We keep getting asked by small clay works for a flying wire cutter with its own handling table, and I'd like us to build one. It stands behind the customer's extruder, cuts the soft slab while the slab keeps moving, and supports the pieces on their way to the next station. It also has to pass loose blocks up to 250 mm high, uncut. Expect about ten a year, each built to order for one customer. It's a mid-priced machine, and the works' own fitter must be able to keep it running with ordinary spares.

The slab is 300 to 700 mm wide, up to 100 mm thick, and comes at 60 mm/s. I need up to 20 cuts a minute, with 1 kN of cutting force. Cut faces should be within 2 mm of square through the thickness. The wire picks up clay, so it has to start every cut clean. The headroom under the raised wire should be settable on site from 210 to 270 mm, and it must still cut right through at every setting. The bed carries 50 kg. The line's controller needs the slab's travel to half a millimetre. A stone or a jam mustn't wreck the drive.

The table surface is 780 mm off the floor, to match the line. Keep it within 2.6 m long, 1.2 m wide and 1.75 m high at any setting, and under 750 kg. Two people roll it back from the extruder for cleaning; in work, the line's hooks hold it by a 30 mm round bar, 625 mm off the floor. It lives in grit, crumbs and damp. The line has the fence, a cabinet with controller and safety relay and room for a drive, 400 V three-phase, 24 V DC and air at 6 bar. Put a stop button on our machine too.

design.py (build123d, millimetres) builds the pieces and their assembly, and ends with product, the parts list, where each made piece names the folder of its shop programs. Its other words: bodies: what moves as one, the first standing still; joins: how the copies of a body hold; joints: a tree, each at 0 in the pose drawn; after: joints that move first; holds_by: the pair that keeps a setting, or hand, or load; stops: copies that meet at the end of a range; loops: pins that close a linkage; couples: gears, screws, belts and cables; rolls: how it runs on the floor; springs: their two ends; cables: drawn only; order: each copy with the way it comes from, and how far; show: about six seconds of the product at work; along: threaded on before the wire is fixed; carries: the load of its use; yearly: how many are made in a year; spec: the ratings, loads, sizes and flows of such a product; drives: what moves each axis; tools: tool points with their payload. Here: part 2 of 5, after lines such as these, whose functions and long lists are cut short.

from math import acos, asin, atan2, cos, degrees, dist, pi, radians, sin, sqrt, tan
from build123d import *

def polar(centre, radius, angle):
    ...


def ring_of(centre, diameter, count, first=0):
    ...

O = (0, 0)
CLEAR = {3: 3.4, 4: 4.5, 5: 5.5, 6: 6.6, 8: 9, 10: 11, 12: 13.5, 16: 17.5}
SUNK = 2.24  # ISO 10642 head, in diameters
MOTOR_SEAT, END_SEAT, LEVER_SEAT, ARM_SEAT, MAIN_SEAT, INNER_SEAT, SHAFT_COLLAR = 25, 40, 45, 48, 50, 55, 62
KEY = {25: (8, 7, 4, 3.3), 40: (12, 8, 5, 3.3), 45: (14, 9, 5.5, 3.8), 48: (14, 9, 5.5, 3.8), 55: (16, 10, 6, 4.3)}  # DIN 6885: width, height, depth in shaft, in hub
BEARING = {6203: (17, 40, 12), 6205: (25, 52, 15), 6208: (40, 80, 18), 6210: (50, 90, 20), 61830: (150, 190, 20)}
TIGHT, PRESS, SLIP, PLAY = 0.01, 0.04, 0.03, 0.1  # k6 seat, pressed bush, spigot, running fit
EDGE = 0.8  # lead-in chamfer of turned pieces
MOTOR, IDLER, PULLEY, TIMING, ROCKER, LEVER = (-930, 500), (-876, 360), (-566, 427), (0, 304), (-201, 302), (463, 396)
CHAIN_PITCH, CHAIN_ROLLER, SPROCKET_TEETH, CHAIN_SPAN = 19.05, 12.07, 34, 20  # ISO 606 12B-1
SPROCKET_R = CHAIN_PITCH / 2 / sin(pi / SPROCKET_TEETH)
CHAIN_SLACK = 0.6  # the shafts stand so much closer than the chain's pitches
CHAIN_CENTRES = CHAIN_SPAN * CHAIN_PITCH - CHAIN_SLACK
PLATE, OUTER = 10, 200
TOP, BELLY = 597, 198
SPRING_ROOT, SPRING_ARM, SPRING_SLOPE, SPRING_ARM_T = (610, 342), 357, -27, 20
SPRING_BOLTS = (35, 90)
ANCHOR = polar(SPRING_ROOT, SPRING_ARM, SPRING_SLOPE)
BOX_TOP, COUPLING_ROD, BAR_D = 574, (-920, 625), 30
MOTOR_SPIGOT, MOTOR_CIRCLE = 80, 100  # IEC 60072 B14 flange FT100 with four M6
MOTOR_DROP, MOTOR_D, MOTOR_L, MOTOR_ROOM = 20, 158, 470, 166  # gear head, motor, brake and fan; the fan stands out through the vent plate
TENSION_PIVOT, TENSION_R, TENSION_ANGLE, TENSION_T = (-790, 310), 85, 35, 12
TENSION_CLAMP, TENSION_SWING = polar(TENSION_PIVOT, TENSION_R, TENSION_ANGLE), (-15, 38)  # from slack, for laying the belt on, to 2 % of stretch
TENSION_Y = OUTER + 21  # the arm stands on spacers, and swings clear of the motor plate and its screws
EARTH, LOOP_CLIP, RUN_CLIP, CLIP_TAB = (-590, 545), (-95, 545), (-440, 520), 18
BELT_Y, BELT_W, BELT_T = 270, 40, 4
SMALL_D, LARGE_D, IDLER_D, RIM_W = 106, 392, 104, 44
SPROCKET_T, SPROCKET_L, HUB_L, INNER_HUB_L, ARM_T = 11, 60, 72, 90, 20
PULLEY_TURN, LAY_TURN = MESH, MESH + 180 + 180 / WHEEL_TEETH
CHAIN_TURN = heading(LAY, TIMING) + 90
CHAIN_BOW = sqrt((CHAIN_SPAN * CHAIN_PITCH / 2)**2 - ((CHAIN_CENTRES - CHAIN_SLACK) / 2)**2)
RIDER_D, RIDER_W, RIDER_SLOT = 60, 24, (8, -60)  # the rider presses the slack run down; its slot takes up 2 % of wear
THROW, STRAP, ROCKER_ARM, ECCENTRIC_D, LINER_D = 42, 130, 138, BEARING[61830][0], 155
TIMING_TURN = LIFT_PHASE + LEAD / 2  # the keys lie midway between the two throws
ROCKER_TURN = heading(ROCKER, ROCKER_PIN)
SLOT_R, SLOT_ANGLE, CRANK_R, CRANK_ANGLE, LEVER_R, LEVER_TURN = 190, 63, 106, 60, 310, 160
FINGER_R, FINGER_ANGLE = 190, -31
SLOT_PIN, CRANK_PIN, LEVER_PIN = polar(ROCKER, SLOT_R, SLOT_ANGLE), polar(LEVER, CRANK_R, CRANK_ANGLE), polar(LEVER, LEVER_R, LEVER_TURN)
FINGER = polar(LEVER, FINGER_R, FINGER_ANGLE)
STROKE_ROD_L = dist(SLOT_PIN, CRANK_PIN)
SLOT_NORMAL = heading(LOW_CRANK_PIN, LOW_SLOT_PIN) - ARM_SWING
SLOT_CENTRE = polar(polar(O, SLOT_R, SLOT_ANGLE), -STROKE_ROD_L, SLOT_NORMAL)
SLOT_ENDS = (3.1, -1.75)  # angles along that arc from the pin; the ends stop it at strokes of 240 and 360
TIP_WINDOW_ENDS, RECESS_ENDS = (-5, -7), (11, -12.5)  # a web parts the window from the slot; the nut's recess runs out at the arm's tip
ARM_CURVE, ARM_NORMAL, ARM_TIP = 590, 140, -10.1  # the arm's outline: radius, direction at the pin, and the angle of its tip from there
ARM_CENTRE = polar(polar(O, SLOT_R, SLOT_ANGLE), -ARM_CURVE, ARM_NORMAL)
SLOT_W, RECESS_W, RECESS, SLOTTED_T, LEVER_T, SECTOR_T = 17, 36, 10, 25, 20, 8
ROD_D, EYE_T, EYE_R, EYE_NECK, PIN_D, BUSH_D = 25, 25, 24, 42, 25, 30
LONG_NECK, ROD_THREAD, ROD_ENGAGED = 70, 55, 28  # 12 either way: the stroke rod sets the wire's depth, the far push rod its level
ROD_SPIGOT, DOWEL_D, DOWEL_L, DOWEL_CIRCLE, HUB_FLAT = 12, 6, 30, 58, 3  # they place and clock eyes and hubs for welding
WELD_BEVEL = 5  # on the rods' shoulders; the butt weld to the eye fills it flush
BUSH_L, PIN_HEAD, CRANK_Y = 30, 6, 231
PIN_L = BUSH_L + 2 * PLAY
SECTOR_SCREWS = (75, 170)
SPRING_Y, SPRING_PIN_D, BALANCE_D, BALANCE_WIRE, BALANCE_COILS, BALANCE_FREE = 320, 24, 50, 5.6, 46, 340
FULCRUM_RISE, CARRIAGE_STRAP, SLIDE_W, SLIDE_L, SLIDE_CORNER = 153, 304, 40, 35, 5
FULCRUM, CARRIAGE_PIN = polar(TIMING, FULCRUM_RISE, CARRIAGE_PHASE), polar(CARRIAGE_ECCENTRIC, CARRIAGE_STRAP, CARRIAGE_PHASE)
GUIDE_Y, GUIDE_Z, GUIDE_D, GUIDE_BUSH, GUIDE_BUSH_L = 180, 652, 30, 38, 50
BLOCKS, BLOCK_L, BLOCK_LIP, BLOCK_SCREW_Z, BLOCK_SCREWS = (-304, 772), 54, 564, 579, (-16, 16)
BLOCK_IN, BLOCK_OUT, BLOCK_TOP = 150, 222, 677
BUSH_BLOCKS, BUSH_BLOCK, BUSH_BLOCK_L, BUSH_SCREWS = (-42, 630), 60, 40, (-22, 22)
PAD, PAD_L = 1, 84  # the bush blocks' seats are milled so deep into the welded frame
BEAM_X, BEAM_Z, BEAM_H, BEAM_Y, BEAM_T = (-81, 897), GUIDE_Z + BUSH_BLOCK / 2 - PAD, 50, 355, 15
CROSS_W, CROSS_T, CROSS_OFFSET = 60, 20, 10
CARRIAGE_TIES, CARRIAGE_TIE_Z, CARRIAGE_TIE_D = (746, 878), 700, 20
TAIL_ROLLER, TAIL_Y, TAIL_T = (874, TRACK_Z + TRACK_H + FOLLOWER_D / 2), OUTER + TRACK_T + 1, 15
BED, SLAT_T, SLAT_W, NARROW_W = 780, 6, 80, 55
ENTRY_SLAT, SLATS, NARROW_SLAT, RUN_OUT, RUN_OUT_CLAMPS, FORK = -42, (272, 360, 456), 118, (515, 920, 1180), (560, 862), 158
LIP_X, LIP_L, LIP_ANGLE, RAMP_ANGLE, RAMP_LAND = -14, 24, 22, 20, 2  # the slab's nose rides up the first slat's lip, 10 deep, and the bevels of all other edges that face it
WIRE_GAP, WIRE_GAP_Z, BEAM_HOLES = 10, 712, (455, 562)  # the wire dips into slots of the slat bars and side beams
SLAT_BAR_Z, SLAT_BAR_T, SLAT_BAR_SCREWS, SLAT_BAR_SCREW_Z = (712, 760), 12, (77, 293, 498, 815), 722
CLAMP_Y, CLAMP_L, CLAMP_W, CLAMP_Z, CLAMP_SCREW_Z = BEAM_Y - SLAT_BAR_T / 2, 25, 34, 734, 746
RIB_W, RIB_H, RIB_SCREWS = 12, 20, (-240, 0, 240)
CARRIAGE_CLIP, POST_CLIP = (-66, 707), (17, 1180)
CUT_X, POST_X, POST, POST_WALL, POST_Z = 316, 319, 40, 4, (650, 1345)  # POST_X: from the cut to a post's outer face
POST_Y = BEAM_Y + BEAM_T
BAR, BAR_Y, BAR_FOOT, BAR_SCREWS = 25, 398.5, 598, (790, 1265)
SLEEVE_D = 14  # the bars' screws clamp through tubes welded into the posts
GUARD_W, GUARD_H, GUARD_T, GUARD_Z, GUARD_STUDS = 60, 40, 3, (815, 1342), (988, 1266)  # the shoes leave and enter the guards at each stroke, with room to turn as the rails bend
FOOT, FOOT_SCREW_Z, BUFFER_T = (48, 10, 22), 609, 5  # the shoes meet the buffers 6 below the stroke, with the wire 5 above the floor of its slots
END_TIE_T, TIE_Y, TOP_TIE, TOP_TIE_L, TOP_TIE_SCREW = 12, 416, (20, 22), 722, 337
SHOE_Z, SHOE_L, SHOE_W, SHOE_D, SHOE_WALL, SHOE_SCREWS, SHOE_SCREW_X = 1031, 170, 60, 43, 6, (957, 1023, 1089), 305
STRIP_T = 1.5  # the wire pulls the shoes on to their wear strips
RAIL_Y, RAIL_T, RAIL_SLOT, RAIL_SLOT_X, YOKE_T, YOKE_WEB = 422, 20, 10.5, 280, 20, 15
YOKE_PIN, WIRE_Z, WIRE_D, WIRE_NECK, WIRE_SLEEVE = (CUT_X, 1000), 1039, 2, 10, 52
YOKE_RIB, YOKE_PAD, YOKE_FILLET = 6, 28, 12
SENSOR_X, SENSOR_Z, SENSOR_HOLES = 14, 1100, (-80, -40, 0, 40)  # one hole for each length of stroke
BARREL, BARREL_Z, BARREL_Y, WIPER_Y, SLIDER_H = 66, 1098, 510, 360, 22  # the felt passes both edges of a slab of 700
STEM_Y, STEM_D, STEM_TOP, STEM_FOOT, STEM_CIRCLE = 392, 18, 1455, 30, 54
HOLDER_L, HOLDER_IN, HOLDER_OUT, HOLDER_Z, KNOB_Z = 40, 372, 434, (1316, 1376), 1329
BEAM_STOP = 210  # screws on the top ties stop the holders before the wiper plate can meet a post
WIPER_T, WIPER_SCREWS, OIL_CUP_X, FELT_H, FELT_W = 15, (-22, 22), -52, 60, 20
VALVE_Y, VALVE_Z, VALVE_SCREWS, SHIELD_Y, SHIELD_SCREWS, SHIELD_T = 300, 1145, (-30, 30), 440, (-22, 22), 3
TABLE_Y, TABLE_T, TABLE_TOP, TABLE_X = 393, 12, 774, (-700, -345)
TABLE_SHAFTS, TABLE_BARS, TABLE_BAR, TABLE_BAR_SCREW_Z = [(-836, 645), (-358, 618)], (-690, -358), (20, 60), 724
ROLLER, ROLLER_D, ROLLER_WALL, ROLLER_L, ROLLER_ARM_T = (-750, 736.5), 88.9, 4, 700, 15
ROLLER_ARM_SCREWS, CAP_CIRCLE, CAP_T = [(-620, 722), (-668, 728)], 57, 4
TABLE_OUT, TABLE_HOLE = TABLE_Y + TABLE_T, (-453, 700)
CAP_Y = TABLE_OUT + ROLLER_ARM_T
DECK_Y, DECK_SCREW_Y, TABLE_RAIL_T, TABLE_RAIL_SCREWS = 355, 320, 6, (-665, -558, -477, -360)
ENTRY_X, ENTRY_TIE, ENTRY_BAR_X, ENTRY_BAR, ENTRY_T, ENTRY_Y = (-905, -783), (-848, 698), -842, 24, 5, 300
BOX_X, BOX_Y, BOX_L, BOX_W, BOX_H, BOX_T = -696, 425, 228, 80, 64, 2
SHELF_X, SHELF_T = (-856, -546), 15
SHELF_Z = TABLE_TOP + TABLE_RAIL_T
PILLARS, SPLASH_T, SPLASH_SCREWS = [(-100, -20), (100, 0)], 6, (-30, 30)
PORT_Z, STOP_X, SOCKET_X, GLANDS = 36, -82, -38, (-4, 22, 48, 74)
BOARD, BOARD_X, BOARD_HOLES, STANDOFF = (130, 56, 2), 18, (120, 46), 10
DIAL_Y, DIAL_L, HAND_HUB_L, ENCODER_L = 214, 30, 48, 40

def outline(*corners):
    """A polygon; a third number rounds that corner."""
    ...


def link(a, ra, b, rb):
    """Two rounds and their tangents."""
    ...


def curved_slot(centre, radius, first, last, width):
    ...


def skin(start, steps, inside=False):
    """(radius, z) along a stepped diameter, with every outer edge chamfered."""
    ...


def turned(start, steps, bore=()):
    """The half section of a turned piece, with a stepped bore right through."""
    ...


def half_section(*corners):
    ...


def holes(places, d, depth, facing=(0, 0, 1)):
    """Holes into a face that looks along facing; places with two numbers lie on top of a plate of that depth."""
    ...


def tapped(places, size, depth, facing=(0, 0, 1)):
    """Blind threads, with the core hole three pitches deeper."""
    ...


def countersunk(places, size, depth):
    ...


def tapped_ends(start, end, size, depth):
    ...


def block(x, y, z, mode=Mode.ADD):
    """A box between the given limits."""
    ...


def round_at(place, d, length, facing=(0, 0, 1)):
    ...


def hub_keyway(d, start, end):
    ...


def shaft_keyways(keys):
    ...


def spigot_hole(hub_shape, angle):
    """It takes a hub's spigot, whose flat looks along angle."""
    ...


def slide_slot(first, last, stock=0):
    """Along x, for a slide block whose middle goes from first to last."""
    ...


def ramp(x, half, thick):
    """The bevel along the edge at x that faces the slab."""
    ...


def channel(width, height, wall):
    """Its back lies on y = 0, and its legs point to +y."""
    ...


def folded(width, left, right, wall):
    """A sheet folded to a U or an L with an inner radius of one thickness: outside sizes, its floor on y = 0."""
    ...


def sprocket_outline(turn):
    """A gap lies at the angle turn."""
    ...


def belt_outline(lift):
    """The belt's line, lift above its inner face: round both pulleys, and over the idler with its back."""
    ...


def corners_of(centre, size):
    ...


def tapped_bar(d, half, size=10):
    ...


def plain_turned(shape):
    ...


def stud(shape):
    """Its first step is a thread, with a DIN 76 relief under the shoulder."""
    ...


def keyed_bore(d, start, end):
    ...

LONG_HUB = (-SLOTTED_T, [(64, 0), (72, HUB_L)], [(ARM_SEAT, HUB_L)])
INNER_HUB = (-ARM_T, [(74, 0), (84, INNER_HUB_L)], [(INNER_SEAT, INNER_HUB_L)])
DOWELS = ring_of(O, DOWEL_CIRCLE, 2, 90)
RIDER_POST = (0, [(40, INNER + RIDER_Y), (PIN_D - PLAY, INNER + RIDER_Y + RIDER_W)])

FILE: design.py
RIDER_ROLL = (0, [(RIDER_D, RIDER_W)], [(PIN_D, RIDER_W)])


def make_rider_post():
    with BuildPart() as post:
        revolve(turned(*RIDER_POST))
        tapped_ends(0, RIDER_POST[1][-1][1], 12, 30)
    return post.part


def make_chain_rider():
    return plain_turned(RIDER_ROLL)


def make_rocker_arm():
    with BuildPart() as arm:
        with BuildSketch():
            add(link(O, 54, (ROCKER_ARM, 0), EYE_R))
            add(spigot_hole(INNER_HUB, -90), mode=Mode.SUBTRACT)
        extrude(amount=ARM_T)
        holes([(ROCKER_ARM, 0)], 16, ARM_T)
    return arm.part


def stroke_slot(ends, width):
    return curved_slot(SLOT_CENTRE, STROKE_ROD_L, *[SLOT_NORMAL + end for end in ends], width)


def make_slotted_arm():
    tip = ARM_NORMAL + ARM_TIP
    with BuildPart() as arm:
        with BuildSketch() as face:
            with BuildLine():
                back = ThreePointArc((-57, 22), polar(ARM_CENTRE, ARM_CURVE + 46, ARM_NORMAL + 4), polar(ARM_CENTRE, ARM_CURVE + 36, tip))
                front = ThreePointArc(polar(ARM_CENTRE, ARM_CURVE - 36, tip), polar(ARM_CENTRE, ARM_CURVE - 42, ARM_NORMAL + 5), (55, 20))
                Line(back @ 1, front @ 0)
                Polyline(front @ 1, (47, -32), (-4, -54), (-42, -26), back @ 0)
            make_face()
            fillet(face.vertices().filter_by(lambda v: v.Y < 0), 14)
            for ends in (SLOT_ENDS, TIP_WINDOW_ENDS):
                add(stroke_slot(ends, SLOT_W + 1), mode=Mode.SUBTRACT)
            add(spigot_hole(LONG_HUB, ROCKER_TURN + 90), mode=Mode.SUBTRACT)
        extrude(amount=SLOTTED_T)
        extrude(Pos(0, 0, SLOTTED_T) * stroke_slot(RECESS_ENDS, RECESS_W), -RECESS, mode=Mode.SUBTRACT)
    return arm.part


def make_crank():
    pin, finger = polar(O, CRANK_R, CRANK_ANGLE), polar(O, FINGER_R, FINGER_ANGLE)
    with BuildPart() as crank:
        with BuildSketch():
            add(outline((-52, -48, 45), (62, -48, 30), (96, -10, 12), (finger[0] - 14, finger[1] - 32, 12), (finger[0] + 28, finger[1] - 10, 16), (108, 58, 110), (72, 122, 40), (-34, 122, 30)))
            add(spigot_hole(LONG_HUB, LEVER_TURN - 90), mode=Mode.SUBTRACT)
        extrude(amount=ARM_T)
        holes([pin], 16, ARM_T)
        holes([finger], CLEAR[12], ARM_T)
    return crank.part


def spring_pin_shape(length):
    return -11, [(CLEAR[12] - 0.2, 0), (SPRING_PIN_D, length)]


HOOK_Y = SPRING_Y + BALANCE_D / 2 + 1
FINGER_PIN, ANCHOR_PIN = spring_pin_shape(HOOK_Y - CRANK_Y - ARM_T), spring_pin_shape(HOOK_Y - OUTER - SPRING_ARM_T)


def spring_pin(shape):
    with BuildPart() as piece:
        revolve(turned(*shape))
        tapped([(0, 0, shape[1][-1][1])], 12, 26)
    return piece.part


def make_finger_pin():
    return spring_pin(FINGER_PIN)


def make_anchor_pin():
    return spring_pin(ANCHOR_PIN)


def make_spring_bracket():
    with BuildPart() as bracket:
        extrude(outline((0, -18, 4), (SPRING_ARM + 18, -18, 17), (SPRING_ARM + 18, 18, 17), (0, 18, 4)), SPRING_ARM_T)
        holes([(SPRING_BOLTS[0], 0), (SPRING_ARM, 0)], CLEAR[12], SPRING_ARM_T)
        holes([(SPRING_BOLTS[1], 0)], CLEAR[10], SPRING_ARM_T)
    return bracket.part


HOOK = (SPRING_PIN_D + BALANCE_WIRE) / 2 + 0.1  # from a pin's axis to the middle of the wire behind it
BALANCE_L = round(dist(FINGER, ANCHOR) + 2 * HOOK, 1)


def make_balance_spring():
    outside, inside = BALANCE_D / 2, BALANCE_D / 2 - BALANCE_WIRE
    with BuildPart() as spring:
        revolve(half_section((inside, 0), (outside, 0), (outside, BALANCE_L), (inside, BALANCE_L)))
        holes([(0, outside, z) for z in (HOOK, BALANCE_L - HOOK)], SPRING_PIN_D + 0.2, BALANCE_D, (0, 1, 0))
    return spring.part


def make_lever():
    with BuildPart() as lever:
        extrude(outline((-44, -43, 6), (LEVER_R + 26, -25, 24), (LEVER_R + 26, 25, 24), (-44, 43, 6)), LEVER_T)
        holes([O], CLEAR[12], LEVER_T)
        holes([(x, 0) for x in SECTOR_SCREWS], 10, LEVER_T)
        holes([(LEVER_R, 0)], 16, LEVER_T)
        holes(DOWELS, DOWEL_D, LEVER_T)
    return lever.part


def make_sector():
    with BuildPart() as sector:
        with BuildSketch():
            add(outline((-192, 88, 3), (-190, 42, 3), (-20, -16), (58, 10, 3), (80, 98, 95), (-52, 192, 95)))
            Circle(46, mode=Mode.SUBTRACT)
        extrude(amount=SECTOR_T)
        holes([polar(O, x, LEVER_TURN) for x in SECTOR_SCREWS], CLEAR[10], SECTOR_T)
    return sector.part


def rod_eye(neck):
    with BuildPart() as eye:
        with BuildSketch() as face:
            Circle(EYE_R)
            Rectangle(neck, ROD_D + 1, align=(Align.MIN, Align.CENTER))
            fillet(face.vertices().filter_by(lambda v: 0 < v.X < neck - 1), 15)
        extrude(amount=EYE_T)
        holes([O], BUSH_D, EYE_T)
    return eye.part


def make_rod_eye():
    with BuildPart() as eye:
        add(rod_eye(EYE_NECK))
        holes([(EYE_NECK, 0, EYE_T / 2)], ROD_SPIGOT, ROD_SPIGOT + 5, (1, 0, 0))
    return eye.part


def make_threaded_eye():
    with BuildPart() as eye:
        add(rod_eye(LONG_NECK))
        tapped([(LONG_NECK, 0, EYE_T / 2)], 16, 42, (1, 0, 0))
    return eye.part


ROD_SHOULDER = LONG_NECK + ROD_THREAD - ROD_ENGAGED


def rod_shape(length):
    """The spigot at its end goes into a rod eye."""
    return [(ROD_D, round(length, 2)), (ROD_SPIGOT - PLAY / 2, round(length, 2) + ROD_SPIGOT)]


STROKE_ROD = (-ROD_THREAD, [(16, 0), *rod_shape(STROKE_ROD_L - ROD_SHOULDER - EYE_NECK)])
SETTING_ROD = (-ROD_THREAD, [(16, 0), *rod_shape(dist(LEVER_PIN, YOKE_PIN) - ROD_SHOULDER - EYE_NECK)])
PUSH_ROD = (-ROD_SPIGOT, [(ROD_SPIGOT - PLAY / 2, 0), *rod_shape(dist(LEVER_PIN, YOKE_PIN) - 2 * EYE_NECK)])


def rod_shoulders(shape):
    """Where a rod butts on an eye, and the way to that eye."""
    (first, start), (_, end), _ = shape[1]
    return [(end, 1)] + [(start, -1)] * (first < ROD_SPIGOT)


def bevelled_rod(blank, shape):
    radius = ROD_D / 2
    with BuildPart() as rod:
        add(blank)
        for z, way in rod_shoulders(shape):
            revolve(half_section((radius - WELD_BEVEL, z), (radius, z), (radius, z - way * WELD_BEVEL)), mode=Mode.SUBTRACT)
    return rod.part


def make_stroke_rod():
    return bevelled_rod(stud(STROKE_ROD), STROKE_ROD)


def make_setting_rod():
    return bevelled_rod(stud(SETTING_ROD), SETTING_ROD)


def make_push_rod():
    return bevelled_rod(plain_turned(PUSH_ROD), PUSH_ROD)


PIN_FLATS = 27
LINK_PIN = (-19, [(16, 0), (PIN_D - 0.04, PIN_L), (32, PIN_L + PIN_HEAD)])  # tightened on its shoulder, with thread lock
SLOT_BOLT = (-38, LINK_PIN[1])


def pin(shape):
    with BuildPart() as piece:
        add(stud(shape))
        for way in (-1, 1):
            block((-20, 20), (way * PIN_FLATS / 2, way * 20), (PIN_L, PIN_L + PIN_HEAD), Mode.SUBTRACT)
    return piece.part


def make_link_pin():
    return pin(LINK_PIN)


def make_slot_pin():
    return pin(SLOT_BOLT)


END_DISC = (0, [(66, 10)], [(CLEAR[12], 10)])
DIAL = (0, [(146, 8), (70, DIAL_L)], [(END_SEAT, DIAL_L)])
HAND_HUB = (0, [(90, HAND_HUB_L)], [(END_SEAT, HAND_HUB_L)])
NOTCHES, NOTCH_D, NOTCH_CIRCLE, NOTCH_DEEP = 8, 40, 123, 18


def make_end_disc():
    with BuildPart() as disc:
        revolve(turned(*END_DISC[:2]))
        countersunk([O], 12, 10)
    return disc.part


def make_dial():
    with BuildPart() as dial:
        revolve(turned(*DIAL))
        hub_keyway(END_SEAT, 0, DIAL_L)
        holes([polar(O, 62, 90 - TIMING_TURN)], 6, 8)  # this mark stands under the flange's top screw when the wire is up
    return dial.part


def make_hand_hub():
    with BuildPart() as piece:
        revolve(turned(*HAND_HUB))
        hub_keyway(END_SEAT, 0, HAND_HUB_L)
        holes([(*p, HAND_HUB_L) for p in ring_of(O, NOTCH_CIRCLE, NOTCHES)], NOTCH_D, NOTCH_DEEP)
    return piece.part


SMALL_START, CROWN = -45, 0.4
SMALL_PULLEY = [(25 - EDGE, SMALL_START), (25, SMALL_START + EDGE), (25, -25), (SMALL_D / 2 - CROWN, -25), (SMALL_D / 2, -8), (SMALL_D / 2, 8), (SMALL_D / 2 - CROWN, 25 - EDGE), (SMALL_D / 2 - CROWN - EDGE, 25)]
IDLER_ROLL = (-RIM_W / 2, [(IDLER_D, RIM_W / 2)], [(44, -BEARING[6205][2] / 2), (BEARING[6205][1] - 2 * TIGHT, RIM_W / 2)])  # N7
IDLER_SPACER = (0, [(30, TENSION_Y - OUTER)], [(CLEAR[10], TENSION_Y - OUTER)])
IDLER_POST = BELT_Y - TENSION_Y - TENSION_T + BEARING[6205][2] / 2
IDLER_STUD = (0, [(31, IDLER_POST - BEARING[6205][2]), (25 + TIGHT, IDLER_POST)], [(CLEAR[10], IDLER_POST)])


def make_small_pulley():
    with BuildPart() as pulley:
        revolve(half_section((0, SMALL_START), *SMALL_PULLEY, (0, 25)))
        keyed_bore(MOTOR_SEAT, SMALL_START, 25)
    return pulley.part


def make_idler():
    return plain_turned(IDLER_ROLL)


def make_idler_stud():
    return plain_turned(IDLER_STUD)


def make_idler_spacer():
    return plain_turned(IDLER_SPACER)


def make_idler_arm():
    (x, z), (ix, iz) = TENSION_PIVOT, IDLER
    with BuildPart() as arm:
        with BuildSketch():
            add(outline((ix - 26, iz + 20, 16), (ix - 16, iz - 22, 16), (x - 8, z - 24, 24), (x + 112, z - 4, 14), (x + 104, z + 74, 70), (x + 20, z + 116, 16), (x - 6, iz + 20, 20)))
            add(curved_slot(TENSION_PIVOT, TENSION_R, *[TENSION_ANGLE + a for a in TENSION_SWING], CLEAR[12]), mode=Mode.SUBTRACT)
        extrude(amount=TENSION_T)
        holes([TENSION_PIVOT], CLEAR[10], TENSION_T)
        holes([IDLER], 10, TENSION_T)
    return arm.part


# ================================================================ carriage
BLOCK_BORE = GUIDE_D + PLAY / 2


def make_guide_block():
    """z along the rod, +x toward the outside, y up; the origin lies on the rod."""
    out, step, half = BLOCK_OUT - GUIDE_Y, OUTER - GUIDE_Y, BLOCK_L / 2
    with BuildPart() as piece:
        block((BLOCK_IN - GUIDE_Y, out), (BLOCK_LIP - GUIDE_Z, BLOCK_TOP - GUIDE_Z), (-half, half))
        block((BLOCK_IN - GUIDE_Y, step), (BLOCK_LIP - GUIDE_Z, TOP - GUIDE_Z), (-half, half), Mode.SUBTRACT)
        revolve(half_section((0, -half), *skin(-half, [(BLOCK_BORE, half)], inside=True), (0, half)), mode=Mode.SUBTRACT)
        holes([(out, BLOCK_SCREW_Z - GUIDE_Z, s) for s in BLOCK_SCREWS], CLEAR[8], out - step, (1, 0, 0))
        holes([(out, 0, 0)], 8, out, (1, 0, 0))
    return piece.part


ROD_ENDS, ROD_CHAMFER = (BLOCKS[0] - BLOCK_L / 2, BLOCKS[1] + BLOCK_L / 2), 0.5
ROD_LEAD_INS = [[(GUIDE_D / 2 - ROD_CHAMFER, end), (GUIDE_D / 2, end + way * ROD_CHAMFER)][::way] for end, way in zip(ROD_ENDS, (1, -1))]


def make_guide_rod():
    with BuildPart() as rod:
        revolve(half_section((0, ROD_ENDS[0]), *ROD_LEAD_INS[0], *ROD_LEAD_INS[1], (0, ROD_ENDS[1])))
    return rod.part


def make_bush_block():
    with BuildPart() as piece:
        Box(BUSH_BLOCK, BUSH_BLOCK, BUSH_BLOCK_L)
        holes([(0, 0, BUSH_BLOCK_L / 2)], GUIDE_BUSH, BUSH_BLOCK_L)
        tapped([(s, BUSH_BLOCK / 2, 0) for s in BUSH_SCREWS], 8, 18, (0, 1, 0))
    return piece.part


ROD_GUARD_L, ROD_GUARD_T = BUSH_BLOCKS[1] - BUSH_BLOCKS[0] - BUSH_BLOCK_L - 4, 5


def make_rod_guard():
    with BuildPart() as guard:
        extrude(channel(BUSH_BLOCK, BUSH_BLOCK, ROD_GUARD_T), ROD_GUARD_L / 2, both=True)
    return guard.part


def wire_gap():
    return link((CUT_X, WIRE_GAP_Z + WIRE_GAP / 2), WIRE_GAP / 2, (CUT_X, BED), WIRE_GAP / 2)


def make_side_beam():
    left, right = BEAM_X
    with BuildPart() as beam:
        with BuildSketch():
            add(outline((left, BEAM_Z, 2), (right, BEAM_Z, 20), (right, BEAM_Z + BEAM_H, 4), (left, BEAM_Z + BEAM_H, 2)))
            add(wire_gap(), mode=Mode.SUBTRACT)
        extrude(amount=BEAM_T)
        holes([(x, SLAT_BAR_SCREW_Z) for x in SLAT_BAR_SCREWS] + [(x, BEAM_Z + BEAM_H / 2) for x in BEAM_HOLES], 8, BEAM_T)
        holes([(x, CARRIAGE_TIE_Z) for x in CARRIAGE_TIES], CLEAR[10], BEAM_T)
        holes([(CARRIAGE_CLIP[0] + CLIP_TAB, CARRIAGE_CLIP[1])], 5, BEAM_T)
    return beam.part


def make_middle_member():
    with BuildPart() as member:
        block((-CROSS_W / 2, CROSS_W / 2), (-BEAM_Y, BEAM_Y), (0, CROSS_T))
    return member.part


BUSH_HOLES = [way * GUIDE_Y + s for way in (-1, 1) for s in BUSH_SCREWS]


def pad_outline(y):
    """Open toward the member's outer edge."""
    inner, outer = BUSH_BLOCK_L / 2 + 1 - CROSS_OFFSET, -CROSS_W
    return outline((outer, y - PAD_L / 2, 11), (inner, y - PAD_L / 2, 11), (inner, y + PAD_L / 2, 11), (outer, y + PAD_L / 2, 11))


def make_end_member():
    with BuildPart() as member:
        add(make_middle_member())
        for way in (-1, 1):
            extrude(pad_outline(way * GUIDE_Y), PAD, dir=(0, 0, 1), mode=Mode.SUBTRACT)
        holes([(-CROSS_OFFSET, y) for y in BUSH_HOLES], CLEAR[8], CROSS_T)
    return member.part


FORK_FOOT, FORK_CLAMPS = CARRIAGE_PIN[1] - 2 * THROW - SLIDE_L, [(-48, 560), (48, 560), (70, 690), (250, 666)]  # the holes hold it down for milling


def fork_slot(stock=0):
    return Rot(0, 0, 90) * slide_slot(FORK_FOOT - SLIDE_L / 2, CARRIAGE_PIN[1], stock)


def make_carriage_arm():
    """A fork that is threaded on the first end member and reaches to the middle one."""
    member, top, (left, right) = BUSH_BLOCKS[0] + CROSS_OFFSET, BEAM_Z + CROSS_T, (CUT_X - CROSS_W / 2, CUT_X + CROSS_W / 2)
    with BuildPart() as arm:
        with BuildSketch():
            add(outline((-76, FORK_FOOT, 10), (70, FORK_FOOT, 15), (130, BEAM_Z - 32, 40), (right, BEAM_Z - 32, 10), (right, BEAM_Z), (left, BEAM_Z), (left, top), (130, top, 40), (50, top + 32, 40), (-76, top + 32, 10)))
            add(fork_slot(), mode=Mode.SUBTRACT)
            with Locations((member - CROSS_W / 2, BEAM_Z)):
                Rectangle(CROSS_W + 0.4, CROSS_T + 0.4, align=(Align.MIN, Align.MIN), mode=Mode.SUBTRACT)
        extrude(amount=ARM_T)
        holes(FORK_CLAMPS, CLEAR[8], ARM_T)
    return arm.part


def make_carriage_tie():
    return tapped_bar(CARRIAGE_TIE_D, BEAM_Y)


def make_tail_arm():
    root = (CARRIAGE_TIES[0], CARRIAGE_TIE_Z)
    with BuildPart() as arm:
        extrude(link(root, 24, TAIL_ROLLER, 18), TAIL_T)
        holes([root], CARRIAGE_TIE_D + 0.3, TAIL_T)
        holes([TAIL_ROLLER], 16, TAIL_T)
    return arm.part


def make_slat_bar():
    left, right, (low, top), belly = BEAM_X[0] + 6, BEAM_X[1] - 6, SLAT_BAR_Z, BEAM_Z + CROSS_T + 1
    with BuildPart() as bar:
        with BuildSketch():
            add(outline((left, low), (CUT_X - 40, low), (CUT_X - 20, belly), (CUT_X + 20, belly), (CUT_X + 40, low), (right, low), (right, top), (left, top)))
            add(wire_gap(), mode=Mode.SUBTRACT)
        extrude(amount=SLAT_BAR_T)
        holes([(x, SLAT_BAR_SCREW_Z) for x in SLAT_BAR_SCREWS], CLEAR[8], SLAT_BAR_T)
    return bar.part


CLAMP_H, CLAMP_SLOT = BED - SLAT_T - CLAMP_Z, SLAT_BAR_T + 0.4


def make_slat_clamp():
    with BuildPart() as clamp:
        block((-CLAMP_L / 2, CLAMP_L / 2), (-CLAMP_W / 2, CLAMP_W / 2), (0, CLAMP_H))
        block((-CLAMP_L, CLAMP_L), (-CLAMP_SLOT / 2, CLAMP_SLOT / 2), (0, SLAT_BAR_Z[1] - CLAMP_Z), Mode.SUBTRACT)
        holes([O], 6, CLAMP_H)
        holes([(0, -CLAMP_W / 2, CLAMP_SCREW_Z - CLAMP_Z)], 8, CLAMP_W / 2, (0, -1, 0))
    return clamp.part


SLAT_Y = BEAM_Y + 6
SLAT_HOLES = [(0, y) for y in (-CLAMP_Y, *RIB_SCREWS, CLAMP_Y)]


def slat(width):
    with BuildPart() as piece:
        with BuildSketch():
            RectangleRounded(width, 2 * SLAT_Y, 3)
        extrude(amount=SLAT_T)
        ramp(-width / 2, SLAT_Y, SLAT_T)
        countersunk(SLAT_HOLES, 6, SLAT_T)
    return piece.part


def make_entry_slat():
    """Its lip is bent down with an inner radius of one thickness."""
    centre = (LIP_X, -SLAT_T)
    under, over = ([polar(centre, r, 90 + a) for a in (0, LIP_ANGLE / 2, LIP_ANGLE)] for r in (SLAT_T, 2 * SLAT_T))
    with BuildPart() as piece:
        with BuildSketch(Plane.XZ):
            with BuildLine():
                ThreePointArc(*under)
                Polyline(under[2], polar(under[2], LIP_L, 180 + LIP_ANGLE), polar(over[2], LIP_L, 180 + LIP_ANGLE), over[2])
                ThreePointArc(*over)
                Polyline(over[0], (SLAT_W / 2, SLAT_T), (SLAT_W / 2, 0), under[0])
            make_face()
        extrude(amount=SLAT_Y, both=True)
        countersunk(SLAT_HOLES, 6, SLAT_T)
    return piece.part


def make_slat():
    return slat(SLAT_W)


def make_narrow_slat():
    return slat(NARROW_W)


def make_slat_rib():
    half = CLAMP_Y - CLAMP_W / 2 - 1
    with BuildPart() as rib:
        block((-RIB_W / 2, RIB_W / 2), (-half, half), (0, RIB_H))
        tapped([(0, y, RIB_H) for y in RIB_SCREWS], 6, 12)
    return rib.part


def make_run_out_plate():
    (first, fork, last), half = RUN_OUT, SLAT_Y
    with BuildPart() as plate:
        extrude(outline((first, -half, 3), (last, -half, 3), (last, -FORK, 3), (fork, -FORK, 6), (fork, FORK, 6), (last, FORK, 3), (last, half, 3), (first, half, 3)), SLAT_T)
        ramp(first, half, SLAT_T)
        countersunk([(x, s * CLAMP_Y) for x in RUN_OUT_CLAMPS for s in (-1, 1)], 6, SLAT_T)
    return plate.part


# ================================================================ portal
POST_L, POST_CORNER = POST_Z[1] - POST_Z[0], 6
BAR_OFFSET = BAR_Y - POST_Y - POST / 2


def make_post():
    """It stands on z = 0; +y is its outer side."""
    with BuildPart() as post:
        with BuildSketch():
            RectangleRounded(POST, POST, POST_CORNER)
            RectangleRounded(POST - 2 * POST_WALL, POST - 2 * POST_WALL, POST_CORNER - POST_WALL, mode=Mode.SUBTRACT)
        extrude(amount=POST_L)
        holes([(POST / 2, BAR_OFFSET, z - POST_Z[0]) for z in BAR_SCREWS], SLEEVE_D + 0.2, POST, (1, 0, 0))
    return post.part


def make_post_sleeve():
    with BuildPart() as tube:
        round_at((0, 0, 0), SLEEVE_D, POST)
        holes([O], CLEAR[8], POST)
    return tube.part


def make_sensor_post():
    with BuildPart() as post:
        add(make_post())
        middle = CUT_X - POST_X + POST / 2
        holes([(SENSOR_X - middle, POST / 2, SENSOR_Z + z - POST_Z[0]) for z in SENSOR_HOLES], 12, POST, (0, 1, 0))  # M12 x 1
        holes([(POST_CLIP[0] - middle, -POST / 2, POST_CLIP[1] + CLIP_TAB - POST_Z[0])], 5, POST, (0, -1, 0))
    return post.part


def make_guide_bar():
    half = BAR / 2
    with BuildPart() as bar:
        block((-half, half), (-half, half), (BAR_FOOT, POST_Z[1] - 1))
        holes([(half, 0, z) for z in BAR_SCREWS], 8, BAR, (1, 0, 0))
        holes([(0, half, FOOT_SCREW_Z)], 8, BAR, (0, 1, 0))
    return bar.part


def make_post_guard():
    with BuildPart() as guard:
        extrude(channel(GUARD_W, GUARD_H, GUARD_T), GUARD_Z[1] - GUARD_Z[0])
        holes([(0, 0, z - GUARD_Z[0]) for z in GUARD_STUDS], 6, GUARD_T, (0, -1, 0))
    return guard.part


def make_guide_foot():
    length, thick, high = FOOT
    with BuildPart() as foot:
        extrude(outline((-length / 2, 0, 4), (length / 2, 0, 4), (length / 2, high), (-length / 2, high)), thick)
        holes([(0, FOOT_SCREW_Z - BAR_FOOT)], CLEAR[8], thick)
    return foot.part


def make_buffer():
    with BuildPart() as pad:
        with BuildSketch():
            RectangleRounded(FOOT[0] - 2, FOOT[1] - 1, 2)
        extrude(amount=BUFFER_T)
    return pad.part


END_TIE_W = POST + GUARD_H
END_TIE_X = POST_X + GUARD_H - END_TIE_W / 2


def make_end_tie():
    with BuildPart() as tie:
        block((-END_TIE_W / 2, END_TIE_W / 2), (-TIE_Y, TIE_Y), (0, END_TIE_T))
        for way in (-1, 1):
            tapped([(TOP_TIE_SCREW - END_TIE_X, way * TIE_Y, END_TIE_T / 2)], 6, 13, (0, way, 0))
    return tie.part


def make_top_tie():
    with BuildPart() as tie:
        block((-TOP_TIE_L / 2, TOP_TIE_L / 2), (GUARD_Z[1], GUARD_Z[1] + TOP_TIE[1]), (0, TOP_TIE[0]))
        holes([(s * TOP_TIE_SCREW, POST_Z[1] + END_TIE_T / 2) for s in (-1, 1)], CLEAR[6], TOP_TIE[0])
        tapped([(s * BEAM_STOP, GUARD_Z[1] + TOP_TIE[1], TOP_TIE[0] / 2) for s in (-1, 1)], 6, 13, (0, 1, 0))
    return tie.part


SHOE_FRONT, SHOE_SLOT, SHOE_FLOOR, SHOE_LIP = RAIL_Y - BAR_Y, BAR / 2 + STRIP_T + PLAY / 2, BAR / 2 + 0.4, BAR / 2 - 3  # the floor's play takes up what the welded posts are out of parallel
SHOE_BACK = BAR / 2 + 0.5  # its play lets the rail bend


def make_shoe():
    """Drawn round its guide bar: the slot opens to +x, the wide wall lies at +y."""
    back, rear = -BAR / 2 - SHOE_WALL, SHOE_FRONT - SHOE_D
    with BuildPart() as shoe:
        extrude(outline((back, rear), (SHOE_LIP, rear), (SHOE_LIP, -SHOE_BACK), (-SHOE_FLOOR, -SHOE_BACK), (-SHOE_FLOOR, SHOE_SLOT), (back + SHOE_W, SHOE_SLOT),
                        (back + SHOE_W, SHOE_FRONT), (back, SHOE_FRONT)), SHOE_L / 2, both=True)
        holes([(POST_X + BAR / 2 - SHOE_SCREW_X, SHOE_FRONT, way * (z - SHOE_Z)) for z in SHOE_SCREWS for way in (-1, 1)], 8, SHOE_FRONT - SHOE_SLOT, (0, 1, 0))  # it fits either way up
    return shoe.part


def make_wear_strip():
    with BuildPart() as strip:
        block((0.5 - BAR / 2, BAR / 2 - 0.5), (SHOE_SLOT - STRIP_T, SHOE_SLOT), (1 - SHOE_L / 2, SHOE_L / 2 - 1))
    return strip.part


def mirrored(half):
    """The corners of the right half, from the bottom up, and their mirror image."""
    return [*half, *[(-p[0], *p[1:]) for p in half[::-1]]]

def rail_slot():
    wire = WIRE_Z - YOKE_PIN[1]
    return link((-RAIL_SLOT_X, wire), RAIL_SLOT / 2, (RAIL_SLOT_X, wire), RAIL_SLOT / 2)


RAIL_HOLES = [(s * SHOE_SCREW_X, z - YOKE_PIN[1]) for s in (-1, 1) for z in SHOE_SCREWS]


def make_rail():
    """It bends under the wire's 900 N, and so keeps the wire taut; the rated cut takes it to 200 MPa. Its slot keys the wire's square necks. The origin is the push rod's pin."""
    end, wire, shoe = POST_X - 2, WIRE_Z - YOKE_PIN[1], SHOE_SCREWS[1] - YOKE_PIN[1]
    with BuildPart() as rail:
        with BuildSketch():
            add(outline(*mirrored([(end - 30, wire - 25, 8), (end - 28, shoe - 80, 3), (end, shoe - 80, 3), (end, shoe + 80, 3), (end - 28, shoe + 80, 3), (end - 30, wire + 25, 8)])))
            add(rail_slot(), mode=Mode.SUBTRACT)
        extrude(amount=RAIL_T)
        holes(RAIL_HOLES, CLEAR[8], RAIL_T)
    return rail.part


YOKE_END, YOKE_EAR, YOKE_LOW, YOKE_TOP = POST_X - 2, 290, -50, 18


def make_yoke():
    with BuildPart() as yoke:
        with BuildSketch():
            add(outline(*mirrored([(16, -30, 18), (40, -18, 30), (236, -18, 110), (YOKE_EAR, YOKE_LOW, 3), (YOKE_EAR, -4, 2), (YOKE_END, -4, 3), (YOKE_END, 42, 3), (YOKE_EAR, 42, 3), (YOKE_EAR, YOKE_TOP, 4)])))
        extrude(amount=YOKE_T)
        for way in (-1, 1):  # web and ear stand back from the rib and the boss
            field = outline((way * YOKE_PAD, YOKE_RIB, YOKE_FILLET), (way * YOKE_PAD, 2 * YOKE_LOW), (way * 2 * YOKE_END, 2 * YOKE_LOW), (way * 2 * YOKE_END, -2 * YOKE_LOW),
                             (way * (YOKE_EAR - 6), -2 * YOKE_LOW), (way * (YOKE_EAR - 6), YOKE_RIB))
            extrude(Pos(0, 0, YOKE_WEB) * field, YOKE_T, dir=(0, 0, 1), mode=Mode.SUBTRACT)
        holes([O], 16, YOKE_T)
        holes([(s * SHOE_SCREW_X, SHOE_SCREWS[1] - YOKE_PIN[1]) for s in (-1, 1)], CLEAR[8], YOKE_T)
    return yoke.part


SLEEVE = (0, [(16, WIRE_SLEEVE)], [(CLEAR[8], WIRE_SLEEVE)])


def make_wire_sleeve():  # it brings the wing nut out beyond the push rod's eye and pin
    return plain_turned(SLEEVE)


# ================================================================ wiper beam
HOLDER_SLOT = TOP_TIE[1] + 0.3
HOLDER_SCREW_Y = TIE_Y + TOP_TIE[0] / 2 - 1


def make_stem_holder():
    """+y is the outer side; the stem stands on the z axis."""
    half, out = HOLDER_L / 2, HOLDER_OUT - STEM_Y
    with BuildPart() as holder:
        block((-half, half), (HOLDER_IN - STEM_Y, out), HOLDER_Z)
        block((-half, half), (TIE_Y - STEM_Y - 0.2, out), (GUARD_Z[1] - 0.15, GUARD_Z[1] - 0.15 + HOLDER_SLOT), Mode.SUBTRACT)
        holes([(0, 0, HOLDER_Z[1])], STEM_D + 0.2, HOLDER_Z[1] - HOLDER_Z[0])
        holes([(0, out, KNOB_Z)], 8, out, (0, 1, 0))
        holes([(0, HOLDER_SCREW_Y - STEM_Y, HOLDER_Z[1])], 8, 20)
    return holder.part


STEM_SOCKET = (0, [(BARREL, 6), (42, STEM_FOOT)])
STEM_Z = BARREL_Z + BARREL + STEM_FOOT
STEM = (-20, [(12, 0), (STEM_D, STEM_TOP - STEM_Z)])  # screwed into its foot with thread lock
OIL_CUP = (-WIPER_T + 1, [(8, 0), (16, 32)], [(3, 4), (12, 32)])


def make_stem():  # a washer on its top catches the beam when the knobs are loosened
    with BuildPart() as stem:
        add(stud(STEM))
        tapped([(0, 0, STEM_TOP - STEM_Z)], 8, 16)
    return stem.part


def make_stem_foot():
    with BuildPart() as foot:
        revolve(turned(*STEM_SOCKET))
        holes([O], 12, STEM_FOOT)
        holes(ring_of(O, STEM_CIRCLE, 2), CLEAR[5], 6)
    return foot.part


def make_wiper_plate():
    with BuildPart() as plate:
        extrude(outline((-88, -16, 4), (-32, -16, 6), (-32, -30, 4), (33, -30, 4), (33, 30, 4), (-32, 30, 4), (-32, 16, 6), (-88, 16, 4)), WIPER_T)
        holes([(0, y) for y in WIPER_SCREWS], CLEAR[6], WIPER_T)
        holes([(OIL_CUP_X, 0)], 8, WIPER_T)
    return plate.part


FELT_Z = BARREL_Z - SLIDER_H - WIPER_T


def make_felt():  # the oil cup feeds it, and the raised wire is squeezed in its slit
    """Drawn in the machine's x and z, from the wiper plate down."""
    slit, root, half = WIRE_D / 2 - 0.2, WIRE_Z + WIRE_D - FELT_Z, 15
    with BuildPart() as felt:
        extrude(outline((OIL_CUP_X - half, 0), (OIL_CUP_X - half, -14, 3), (-half, -14, 5), (-half, -FELT_H, 2), (-6, -FELT_H), (-slit, 7 - FELT_H), (-slit, root),
                        (slit, root), (slit, 7 - FELT_H), (6, -FELT_H), (half, -FELT_H, 2), (half, 0)), FELT_W)
    return felt.part


SHIELD_L, SHIELD_W, SHIELD_H = 92, 20, 32


def make_shield():
    """A bent strip over the throttle; its flat lies on z = 0, and its leg points to +z."""
    with BuildPart() as shield:
        extrude(Plane.XZ * folded(SHIELD_L, 0, SHIELD_H, SHIELD_T), SHIELD_W / 2, both=True)
        holes([((BARREL - SHIELD_L) / 2 + s, 0) for s in SHIELD_SCREWS], CLEAR[5], SHIELD_T)
    return shield.part


# ================================================================ infeed table
def make_table_side():
    (left, left_z), (right, right_z), (first, last) = *TABLE_SHAFTS, TABLE_X
    with BuildPart() as side:
        with BuildSketch():
            add(outline((left - 30, 714, 4), (left - 30, left_z - 26, 16), (left + 28, left_z - 26, 16), (left + 30, 688, 5), (right - 26, 688, 5), (right - 26, right_z - 24, 6),
                        (right + 26, right_z - 24, 6), (right + 26, 686, 6), (last, 694, 4), (last, TABLE_TOP), (first, TABLE_TOP), (first, 712, 5)))
            add(outline((-583, 712, 2), (-382, 712, 2), (-382, 738, 2), (-583, 738, 2)), mode=Mode.SUBTRACT)
            add(link((right, right_z + 36), 13, (right, right_z + 52), 13), mode=Mode.SUBTRACT)
        extrude(amount=TABLE_T)
        holes(TABLE_SHAFTS, CLEAR[12], TABLE_T)
        holes([ENTRY_TIE, (TABLE_BARS[1], TABLE_BAR_SCREW_Z)], CLEAR[10], TABLE_T)
        holes(ROLLER_ARM_SCREWS, 10, TABLE_T)
        holes([TABLE_HOLE], 8, TABLE_T)
        tapped([(x, TABLE_TOP, TABLE_T / 2) for x in TABLE_RAIL_SCREWS], 5, 12, (0, 1, 0))
    return side.part


def make_table_shaft():
    return tapped_bar(BAR_D, TABLE_Y, 12)


def make_table_bar():
    """Drawn in the machine's y and z."""
    (thick, high), foot = TABLE_BAR, TABLE_Y - 45
    with BuildPart() as bar:
        extrude(outline(*mirrored([(foot - 60, TABLE_TOP - 26, 30), (foot - 10, TABLE_TOP - high, 10), (TABLE_Y, TABLE_TOP - high), (TABLE_Y, TABLE_TOP)])), thick)
        for way in (-1, 1):
            tapped([(way * TABLE_Y, TABLE_BAR_SCREW_Z, thick / 2)], 10, 18, (way, 0, 0))
            tapped([(way * DECK_SCREW_Y, TABLE_TOP, thick / 2)], 6, 12, (0, 1, 0))
    return bar.part


APRON = (TABLE_BARS[1] - TABLE_BARS[0] - TABLE_BAR[0], 4, 60)


def make_apron():
    with BuildPart() as apron:
        Box(*APRON)
    return apron.part


def make_table_rail():
    with BuildPart() as rail:
        block(TABLE_X, (DECK_Y - TABLE_Y - TABLE_T / 2 + 0.5, TABLE_T / 2), (0, TABLE_RAIL_T))
        holes([(x, 0) for x in TABLE_RAIL_SCREWS], CLEAR[5], TABLE_RAIL_T)
    return rail.part


DECK_X = ROLLER[0] + 38
DECK_HOLES = [(x, s * DECK_SCREW_Y) for x in TABLE_BARS for s in (-1, 1)]


def make_deck():
    first, last = DECK_X, TABLE_X[1]
    with BuildPart() as deck:
        extrude(outline((first, -DECK_Y, 2), (last, -DECK_Y, 2), (last, DECK_Y, 2), (first, DECK_Y, 2)), BED - TABLE_TOP)
        ramp(first, DECK_Y, BED - TABLE_TOP)
        countersunk(DECK_HOLES, 6, BED - TABLE_TOP)
    return deck.part


def make_entry_tie():
    return tapped_bar(CARRIAGE_TIE_D, TABLE_Y)


ENTRY_Z = BED - ENTRY_T - ENTRY_BAR


def make_entry_bracket():
    x, z = ENTRY_TIE
    with BuildPart() as bracket:
        extrude(outline((x - 22, z - 22, 20), (x + 34, z - 22, 20), (x + 48, z + 20, 10), (x + 48, ENTRY_Z, 4), (ENTRY_BAR_X - 18, ENTRY_Z, 3)), TABLE_T)
        holes([ENTRY_TIE], CARRIAGE_TIE_D + 0.3, TABLE_T)
    return bracket.part


def make_entry_bar():
    with BuildPart() as bar:
        block((-ENTRY_BAR / 2, ENTRY_BAR / 2), (-DECK_Y - 16, DECK_Y + 16), (0, ENTRY_BAR))
        holes([(0, y) for y in (-DECK_SCREW_Y - 20, DECK_SCREW_Y + 20)], 6, ENTRY_BAR)
    return bar.part


ENTRY_HOLES = [(ENTRY_BAR_X, s * (DECK_SCREW_Y + 20)) for s in (-1, 1)]


def make_entry_plate():
    (first, last), half = ENTRY_X, DECK_Y + 5
    with BuildPart() as plate:
        extrude(outline((first, -half, 3), (last, -half, 2), (last, half, 2), (first, half, 3)), ENTRY_T)
        ramp(first, half, ENTRY_T)
        countersunk(ENTRY_HOLES, 6, ENTRY_T)
    return plate.part


def make_roller_tube():
    with BuildPart() as tube:
        Cylinder(ROLLER_D / 2, ROLLER_L)
        Cylinder(ROLLER_D / 2 - ROLLER_WALL, ROLLER_L, mode=Mode.SUBTRACT)
    return tube.part


ROLLER_SHAFT_D, ROLLER_SHOULDER, ROLLER_END_T = 22, CAP_Y - BEARING[6203][2] - PLAY, 12
ROLLER_SEAT = BEARING[6203][1] + 2 * TIGHT  # H7
ROLLER_END = (0, [(ROLLER_D - 2 * ROLLER_WALL - 0.3, ROLLER_END_T)], [(ROLLER_SHAFT_D + PLAY, ROLLER_END_T)])
ROLLER_SHAFT = (-CAP_Y - ENCODER_L, [(12, PLAY - CAP_Y), (17 + TIGHT, -ROLLER_SHOULDER), (ROLLER_SHAFT_D, ROLLER_SHOULDER), (17 + TIGHT, CAP_Y - PLAY)])


def make_roller_end():
    return plain_turned(ROLLER_END)


def make_roller_shaft():  # it runs right through, so that both journals stay in line
    return plain_turned(ROLLER_SHAFT)


def make_roller_arm():
    x, z = ROLLER
    with BuildPart() as arm:
        with BuildSketch():
            add(outline((x, 711), (-583, 709, 3), (-583, 735, 3), (x, z + 22)))
            with Locations(ROLLER):
                Circle(38)
        extrude(amount=ROLLER_ARM_T)
        holes([ROLLER], ROLLER_SEAT, ROLLER_ARM_T)
        holes(ring_of(ROLLER, CAP_CIRCLE, 3), 5, ROLLER_ARM_T)
        holes(ROLLER_ARM_SCREWS, CLEAR[10], ROLLER_ARM_T)
    return arm.part


def make_bearing_cap():
    with BuildPart() as cap:
        round_at((0, 0, 0), 74, CAP_T)
        holes([O], 35, CAP_T)
        holes(ring_of(O, CAP_CIRCLE, 3), CLEAR[5], CAP_T)
    return cap.part


# ================================================================ terminal box; its pieces are drawn about the middle of its floor
SHELF_HOLES = [(x - BOX_X, TABLE_Y + TABLE_T / 2 - BOX_Y) for x in TABLE_RAIL_SCREWS[:2]]
BOARD_POSTS = corners_of((BOARD_X, -2), BOARD_HOLES)
BOX_BODY_L = BOX_L - 2 * BOX_T - 0.6


def make_shelf():
    with BuildPart() as shelf:
        block([x - BOX_X for x in SHELF_X], (-BOX_W / 2, BOX_W / 2), (0, SHELF_T))
        countersunk(SHELF_HOLES, 5, SHELF_T)
        holes(PILLARS, 5, SHELF_T)
        tapped([(SHELF_X[0] - BOX_X, y, SHELF_T / 2) for y in SPLASH_SCREWS], 6, 13, (-1, 0, 0))
    return shelf.part


def make_splash_plate():
    """Drawn in the machine's y and z; it stands beside the slab's way."""
    with BuildPart() as plate:
        extrude(outline((SLAT_Y + 5, 760, 4), (560, SHELF_Z, 6), (560, 918, 6), (SLAT_Y + 5, 858, 8)), SPLASH_T)
        holes([(BOX_Y + y, SHELF_Z + SHELF_T / 2) for y in SPLASH_SCREWS], CLEAR[6], SPLASH_T)
    return plate.part


BOX_PORTS = [(STOP_X, 22.5), (SOCKET_X, 20.5), *[(x, 12.5) for x in GLANDS]]
BOX_CORNER = 2.5


def make_box_body():
    with BuildPart() as box:
        extrude(Plane.YZ * folded(BOX_W, BOX_H, BOX_H, BOX_T), BOX_BODY_L / 2, both=True)
        chamfer(box.edges().filter_by(Axis.Y).group_by(Axis.Z)[-1], BOX_CORNER)
        for x, d in BOX_PORTS:
            holes([(x, BOX_W / 2, PORT_Z)], d, BOX_T, (0, 1, 0))
        holes(PILLARS, CLEAR[5], BOX_T)
        holes(BOARD_POSTS, 4.2, BOX_T)
    return box.part


def make_box_lid():
    """Drawn lying on its top."""
    with BuildPart() as lid:
        extrude(Plane.XZ * folded(BOX_L, BOX_H + 1, BOX_H + 1, BOX_T), BOX_W / 2 + 1, both=True)
        holes([(x, -y) for x, y in PILLARS], CLEAR[5], BOX_T)
    return lid.part


def make_junction_board():
    with BuildPart() as board:
        with BuildSketch():
            Rectangle(*BOARD[:2])
        extrude(amount=BOARD[2])
        holes(corners_of(O, BOARD_HOLES), 3.2, BOARD[2])
    return board.part


# ================================================================ bought pieces
FLATS = {5: 8, 6: 10, 8: 13, 10: 16, 12: 18, 16: 24}
SOCKET = {3: 2.5, 4: 3, 5: 4, 6: 5, 8: 6, 10: 8, 12: 10}


def hexagon(flats, start, end, mode=Mode.ADD):
    with BuildSketch(Plane.XY.offset(start)) as sketch:
        RegularPolygon(flats / 2, 6, major_radius=False)
    extrude(sketch.sketch, end - start, mode=mode)


def shank(size, length):
    return [(0, -length), (size / 2 - 0.6, -length), (size / 2, 0.6 - length)]


def cap_screw(size, length):
    head = {3: 5.5, 4: 7, 5: 8.5, 6: 10, 8: 13, 10: 16, 12: 18}[size] / 2
    with BuildPart() as screw:
        revolve(half_section(*shank(size, length), (size / 2, 0), (head, 0), (head, 0.9 * size), (head - 0.1 * size, size), (0, size)))
        hexagon(SOCKET[size], 0.45 * size, size, Mode.SUBTRACT)
    return screw.part


def hex_screw(size, length):
    with BuildPart() as screw:
        revolve(half_section(*shank(size, length), (size / 2, 0), (0, 0)))
        hexagon(FLATS[size], 0, {6: 4, 8: 5.3, 10: 6.4, 12: 7.5}[size])
    return screw.part


def sunk_screw(size, length):
    head = SUNK * size / 2
    with BuildPart() as screw:
        revolve(half_section(*shank(size, length), (size / 2, size / 2 - head), (head, 0), (0, 0)))
        hexagon(SOCKET[size] * 0.8, -0.44 * size, 0, Mode.SUBTRACT)
    return screw.part


def button_screw(size, length):
    head, high = {5: 9.5, 6: 10.5, 8: 14}[size] / 2, 0.55 * size
    with BuildPart() as screw:
        revolve(half_section(*shank(size, length), (size / 2, 0), (head, 0), (head, 0.15 * high), (0.88 * head, 0.45 * high), (0.42 * head, high), (0, high)))
        hexagon(size * 0.6, 0.3 * high, high, Mode.SUBTRACT)
    return screw.part


def set_screw(size, length):
    with BuildPart() as screw:
        revolve(half_section(*shank(size, length), (size / 2, 0), (0, 0)))
        hexagon(size / 2, -0.55 * size, 0, Mode.SUBTRACT)
    return screw.part


def nut(size, flats, high):
    with BuildPart() as piece:
        hexagon(flats, 0, high)
        holes([O], size, high)
    return piece.part


def sleeve(bore, outside, length, edge=0):
    """A washer, bush, collar or bearing ring."""
    with BuildPart() as piece:
        round_at((0, 0, 0), outside, length)
        holes([O], bore, length)
        if edge:
            chamfer(piece.edges().filter_by(GeomType.CIRCLE), edge)
    return piece.part


def make_dowel():
    with BuildPart() as dowel:
        round_at((0, 0, 0), DOWEL_D, DOWEL_L)
        chamfer(dowel.edges().filter_by(GeomType.CIRCLE), 0.6)
    return dowel.part


def make_stud():
    with BuildPart() as piece:
        round_at((0, 0, 0), 6, 12)
    return piece.part


def square_washer(bore, side, thick):
    with BuildPart() as washer:
        block((-side / 2, side / 2), (-side / 2, side / 2), (0, thick))
        holes([O], bore, thick)
    return washer.part


COLLAR_D, COLLAR_L = 45, 16


def make_collar():
    with BuildPart() as collar:
        add(sleeve(BAR_D, COLLAR_D, COLLAR_L, 0.8))
        holes([(0, COLLAR_D / 2, COLLAR_L / 2)], 8, COLLAR_D / 2, (0, 1, 0))
    return collar.part


def bearing_rings(number):
    bore, outside, width = BEARING[number]
    split = round(bore + 0.322 * (outside - bore), 1)

    def balls(play):
        return half_section((split / 2 - 1, width / 4 - play), (split / 2 + 1.5 + play, width / 4 - play), (split / 2 + 1.5 + play, 3 * width / 4 + play), (split / 2 - 1, 3 * width / 4 + play))

    with BuildPart() as inner:
        add(sleeve(bore, split, width, 0.5))
        revolve(balls(0))
    with BuildPart() as outer:
        add(sleeve(split + PLAY, outside, width, 0.5))
        revolve(balls(PLAY / 2), mode=Mode.SUBTRACT)
    return inner.part, outer.part


def key(d, length):
    """It lies where it does on a shaft along z, on the side of +x."""
    width, height, depth, _ = KEY[d]
    with BuildPart() as piece:
        with BuildSketch(Plane.YZ.offset(d / 2 - depth)):
            SlotOverall(length, width, rotation=90)
        extrude(amount=height)
    return piece.part


MOTOR_GLAND = (112, -20, -215)


def make_gearmotor():
    """Its flange face is z = 0; the motor lies MOTOR_DROP under the output shaft."""
    with BuildPart() as motor:
        revolve(turned(-12, [(120, 0), (MOTOR_SPIGOT - SLIP, 3)]))
        with Locations((0, -MOTOR_DROP / 2, 0)):
            add(plain_turned((-95, [(150, -40), (136, -12)])))
        with Locations((0, -MOTOR_DROP, 0)):
            add(plain_turned((-MOTOR_L, [(140, 10 - MOTOR_L), (MOTOR_D, -330), (136, -110), (152, -95)])))
            with BuildSketch(Plane.XY.offset(-330)) as fins:
                with Locations((0, -MOTOR_DROP)), PolarLocations(72, 20):
                    Rectangle(12, 4)
        extrude(fins.sketch, 220)
        block((60, 128), (-65, 25), (-215, -125))
        round_at(MOTOR_GLAND, 24, 22, (0, 0, -1))
        holes([(0, 0, 3)], 30.1, 40)
        holes([(*p, 0) for p in ring_of(O, MOTOR_CIRCLE, 4, 45)], 6, 12)
    return motor.part


MOTOR_SHOULDER, MOTOR_END = BELT_Y + SMALL_START - OUTER, BELT_Y + 24 - OUTER
MOTOR_KEY = (MOTOR_SEAT, BELT_Y - OUTER - 10, 50)


def make_motor_shaft():
    with BuildPart() as piece:
        revolve(turned(-36.9, [(30, MOTOR_SHOULDER), (MOTOR_SEAT + TIGHT, MOTOR_END)]))
        shaft_keyways([MOTOR_KEY])
        holes([(0, 0, MOTOR_END)], 10, 24)
    return piece.part


def make_belt():
    with BuildPart() as belt:
        with BuildSketch():
            add(belt_outline(BELT_T))
            add(belt_outline(0), mode=Mode.SUBTRACT)
        extrude(amount=BELT_W / 2, both=True)
    return belt.part


CHAIN_LAG = degrees(CHAIN_SLACK / SPROCKET_R)  # of the clutch's sprocket, with the lower run taut


def make_chain():
    end, half, middle = (CHAIN_CENTRES, 0), SPROCKET_TEETH // 2, (CHAIN_CENTRES - CHAIN_SLACK) / 2
    pins = [(k * CHAIN_PITCH, -SPROCKET_R) for k in range(1, CHAIN_SPAN)]
    pins += [(2 * middle * k / CHAIN_SPAN, SPROCKET_R - CHAIN_BOW * (1 - abs(2 * k / CHAIN_SPAN - 1))) for k in range(1, CHAIN_SPAN)]
    pins += [polar(centre, SPROCKET_R, start + 180 * k / half) for centre, start in ((O, 90), (end, CHAIN_LAG - 90)) for k in range(half + 1)]

    def within(r):
        return link(O, r, end, r) - outline((0, r), (middle, r - CHAIN_BOW), (CHAIN_CENTRES, r), (middle, 2 * r))

    with BuildPart() as chain:
        with BuildSketch(Plane.XY.offset(5.85), Plane.XY.offset(-9.85)):
            add(within(SPROCKET_R + 5.5))
            add(within(SPROCKET_R - 5.5), mode=Mode.SUBTRACT)
            with Locations(*pins):
                Circle(8)
        extrude(amount=4)
        with Locations(*pins):
            Cylinder(CHAIN_ROLLER / 2, 22.7)
    return chain.part


SPROCKET_HUB = 84


def make_sprocket():
    with BuildPart() as sprocket:
        extrude(sprocket_outline(CHAIN_TURN - LAY_TURN), SPROCKET_T)
        round_at((0, 0, 0), SPROCKET_HUB, SPROCKET_L)
        keyed_bore(INNER_SEAT, 0, SPROCKET_L)
        holes([(0, SPROCKET_HUB / 2, SPROCKET_L / 2)], 8, SPROCKET_HUB / 2, (0, 1, 0))
    return sprocket.part
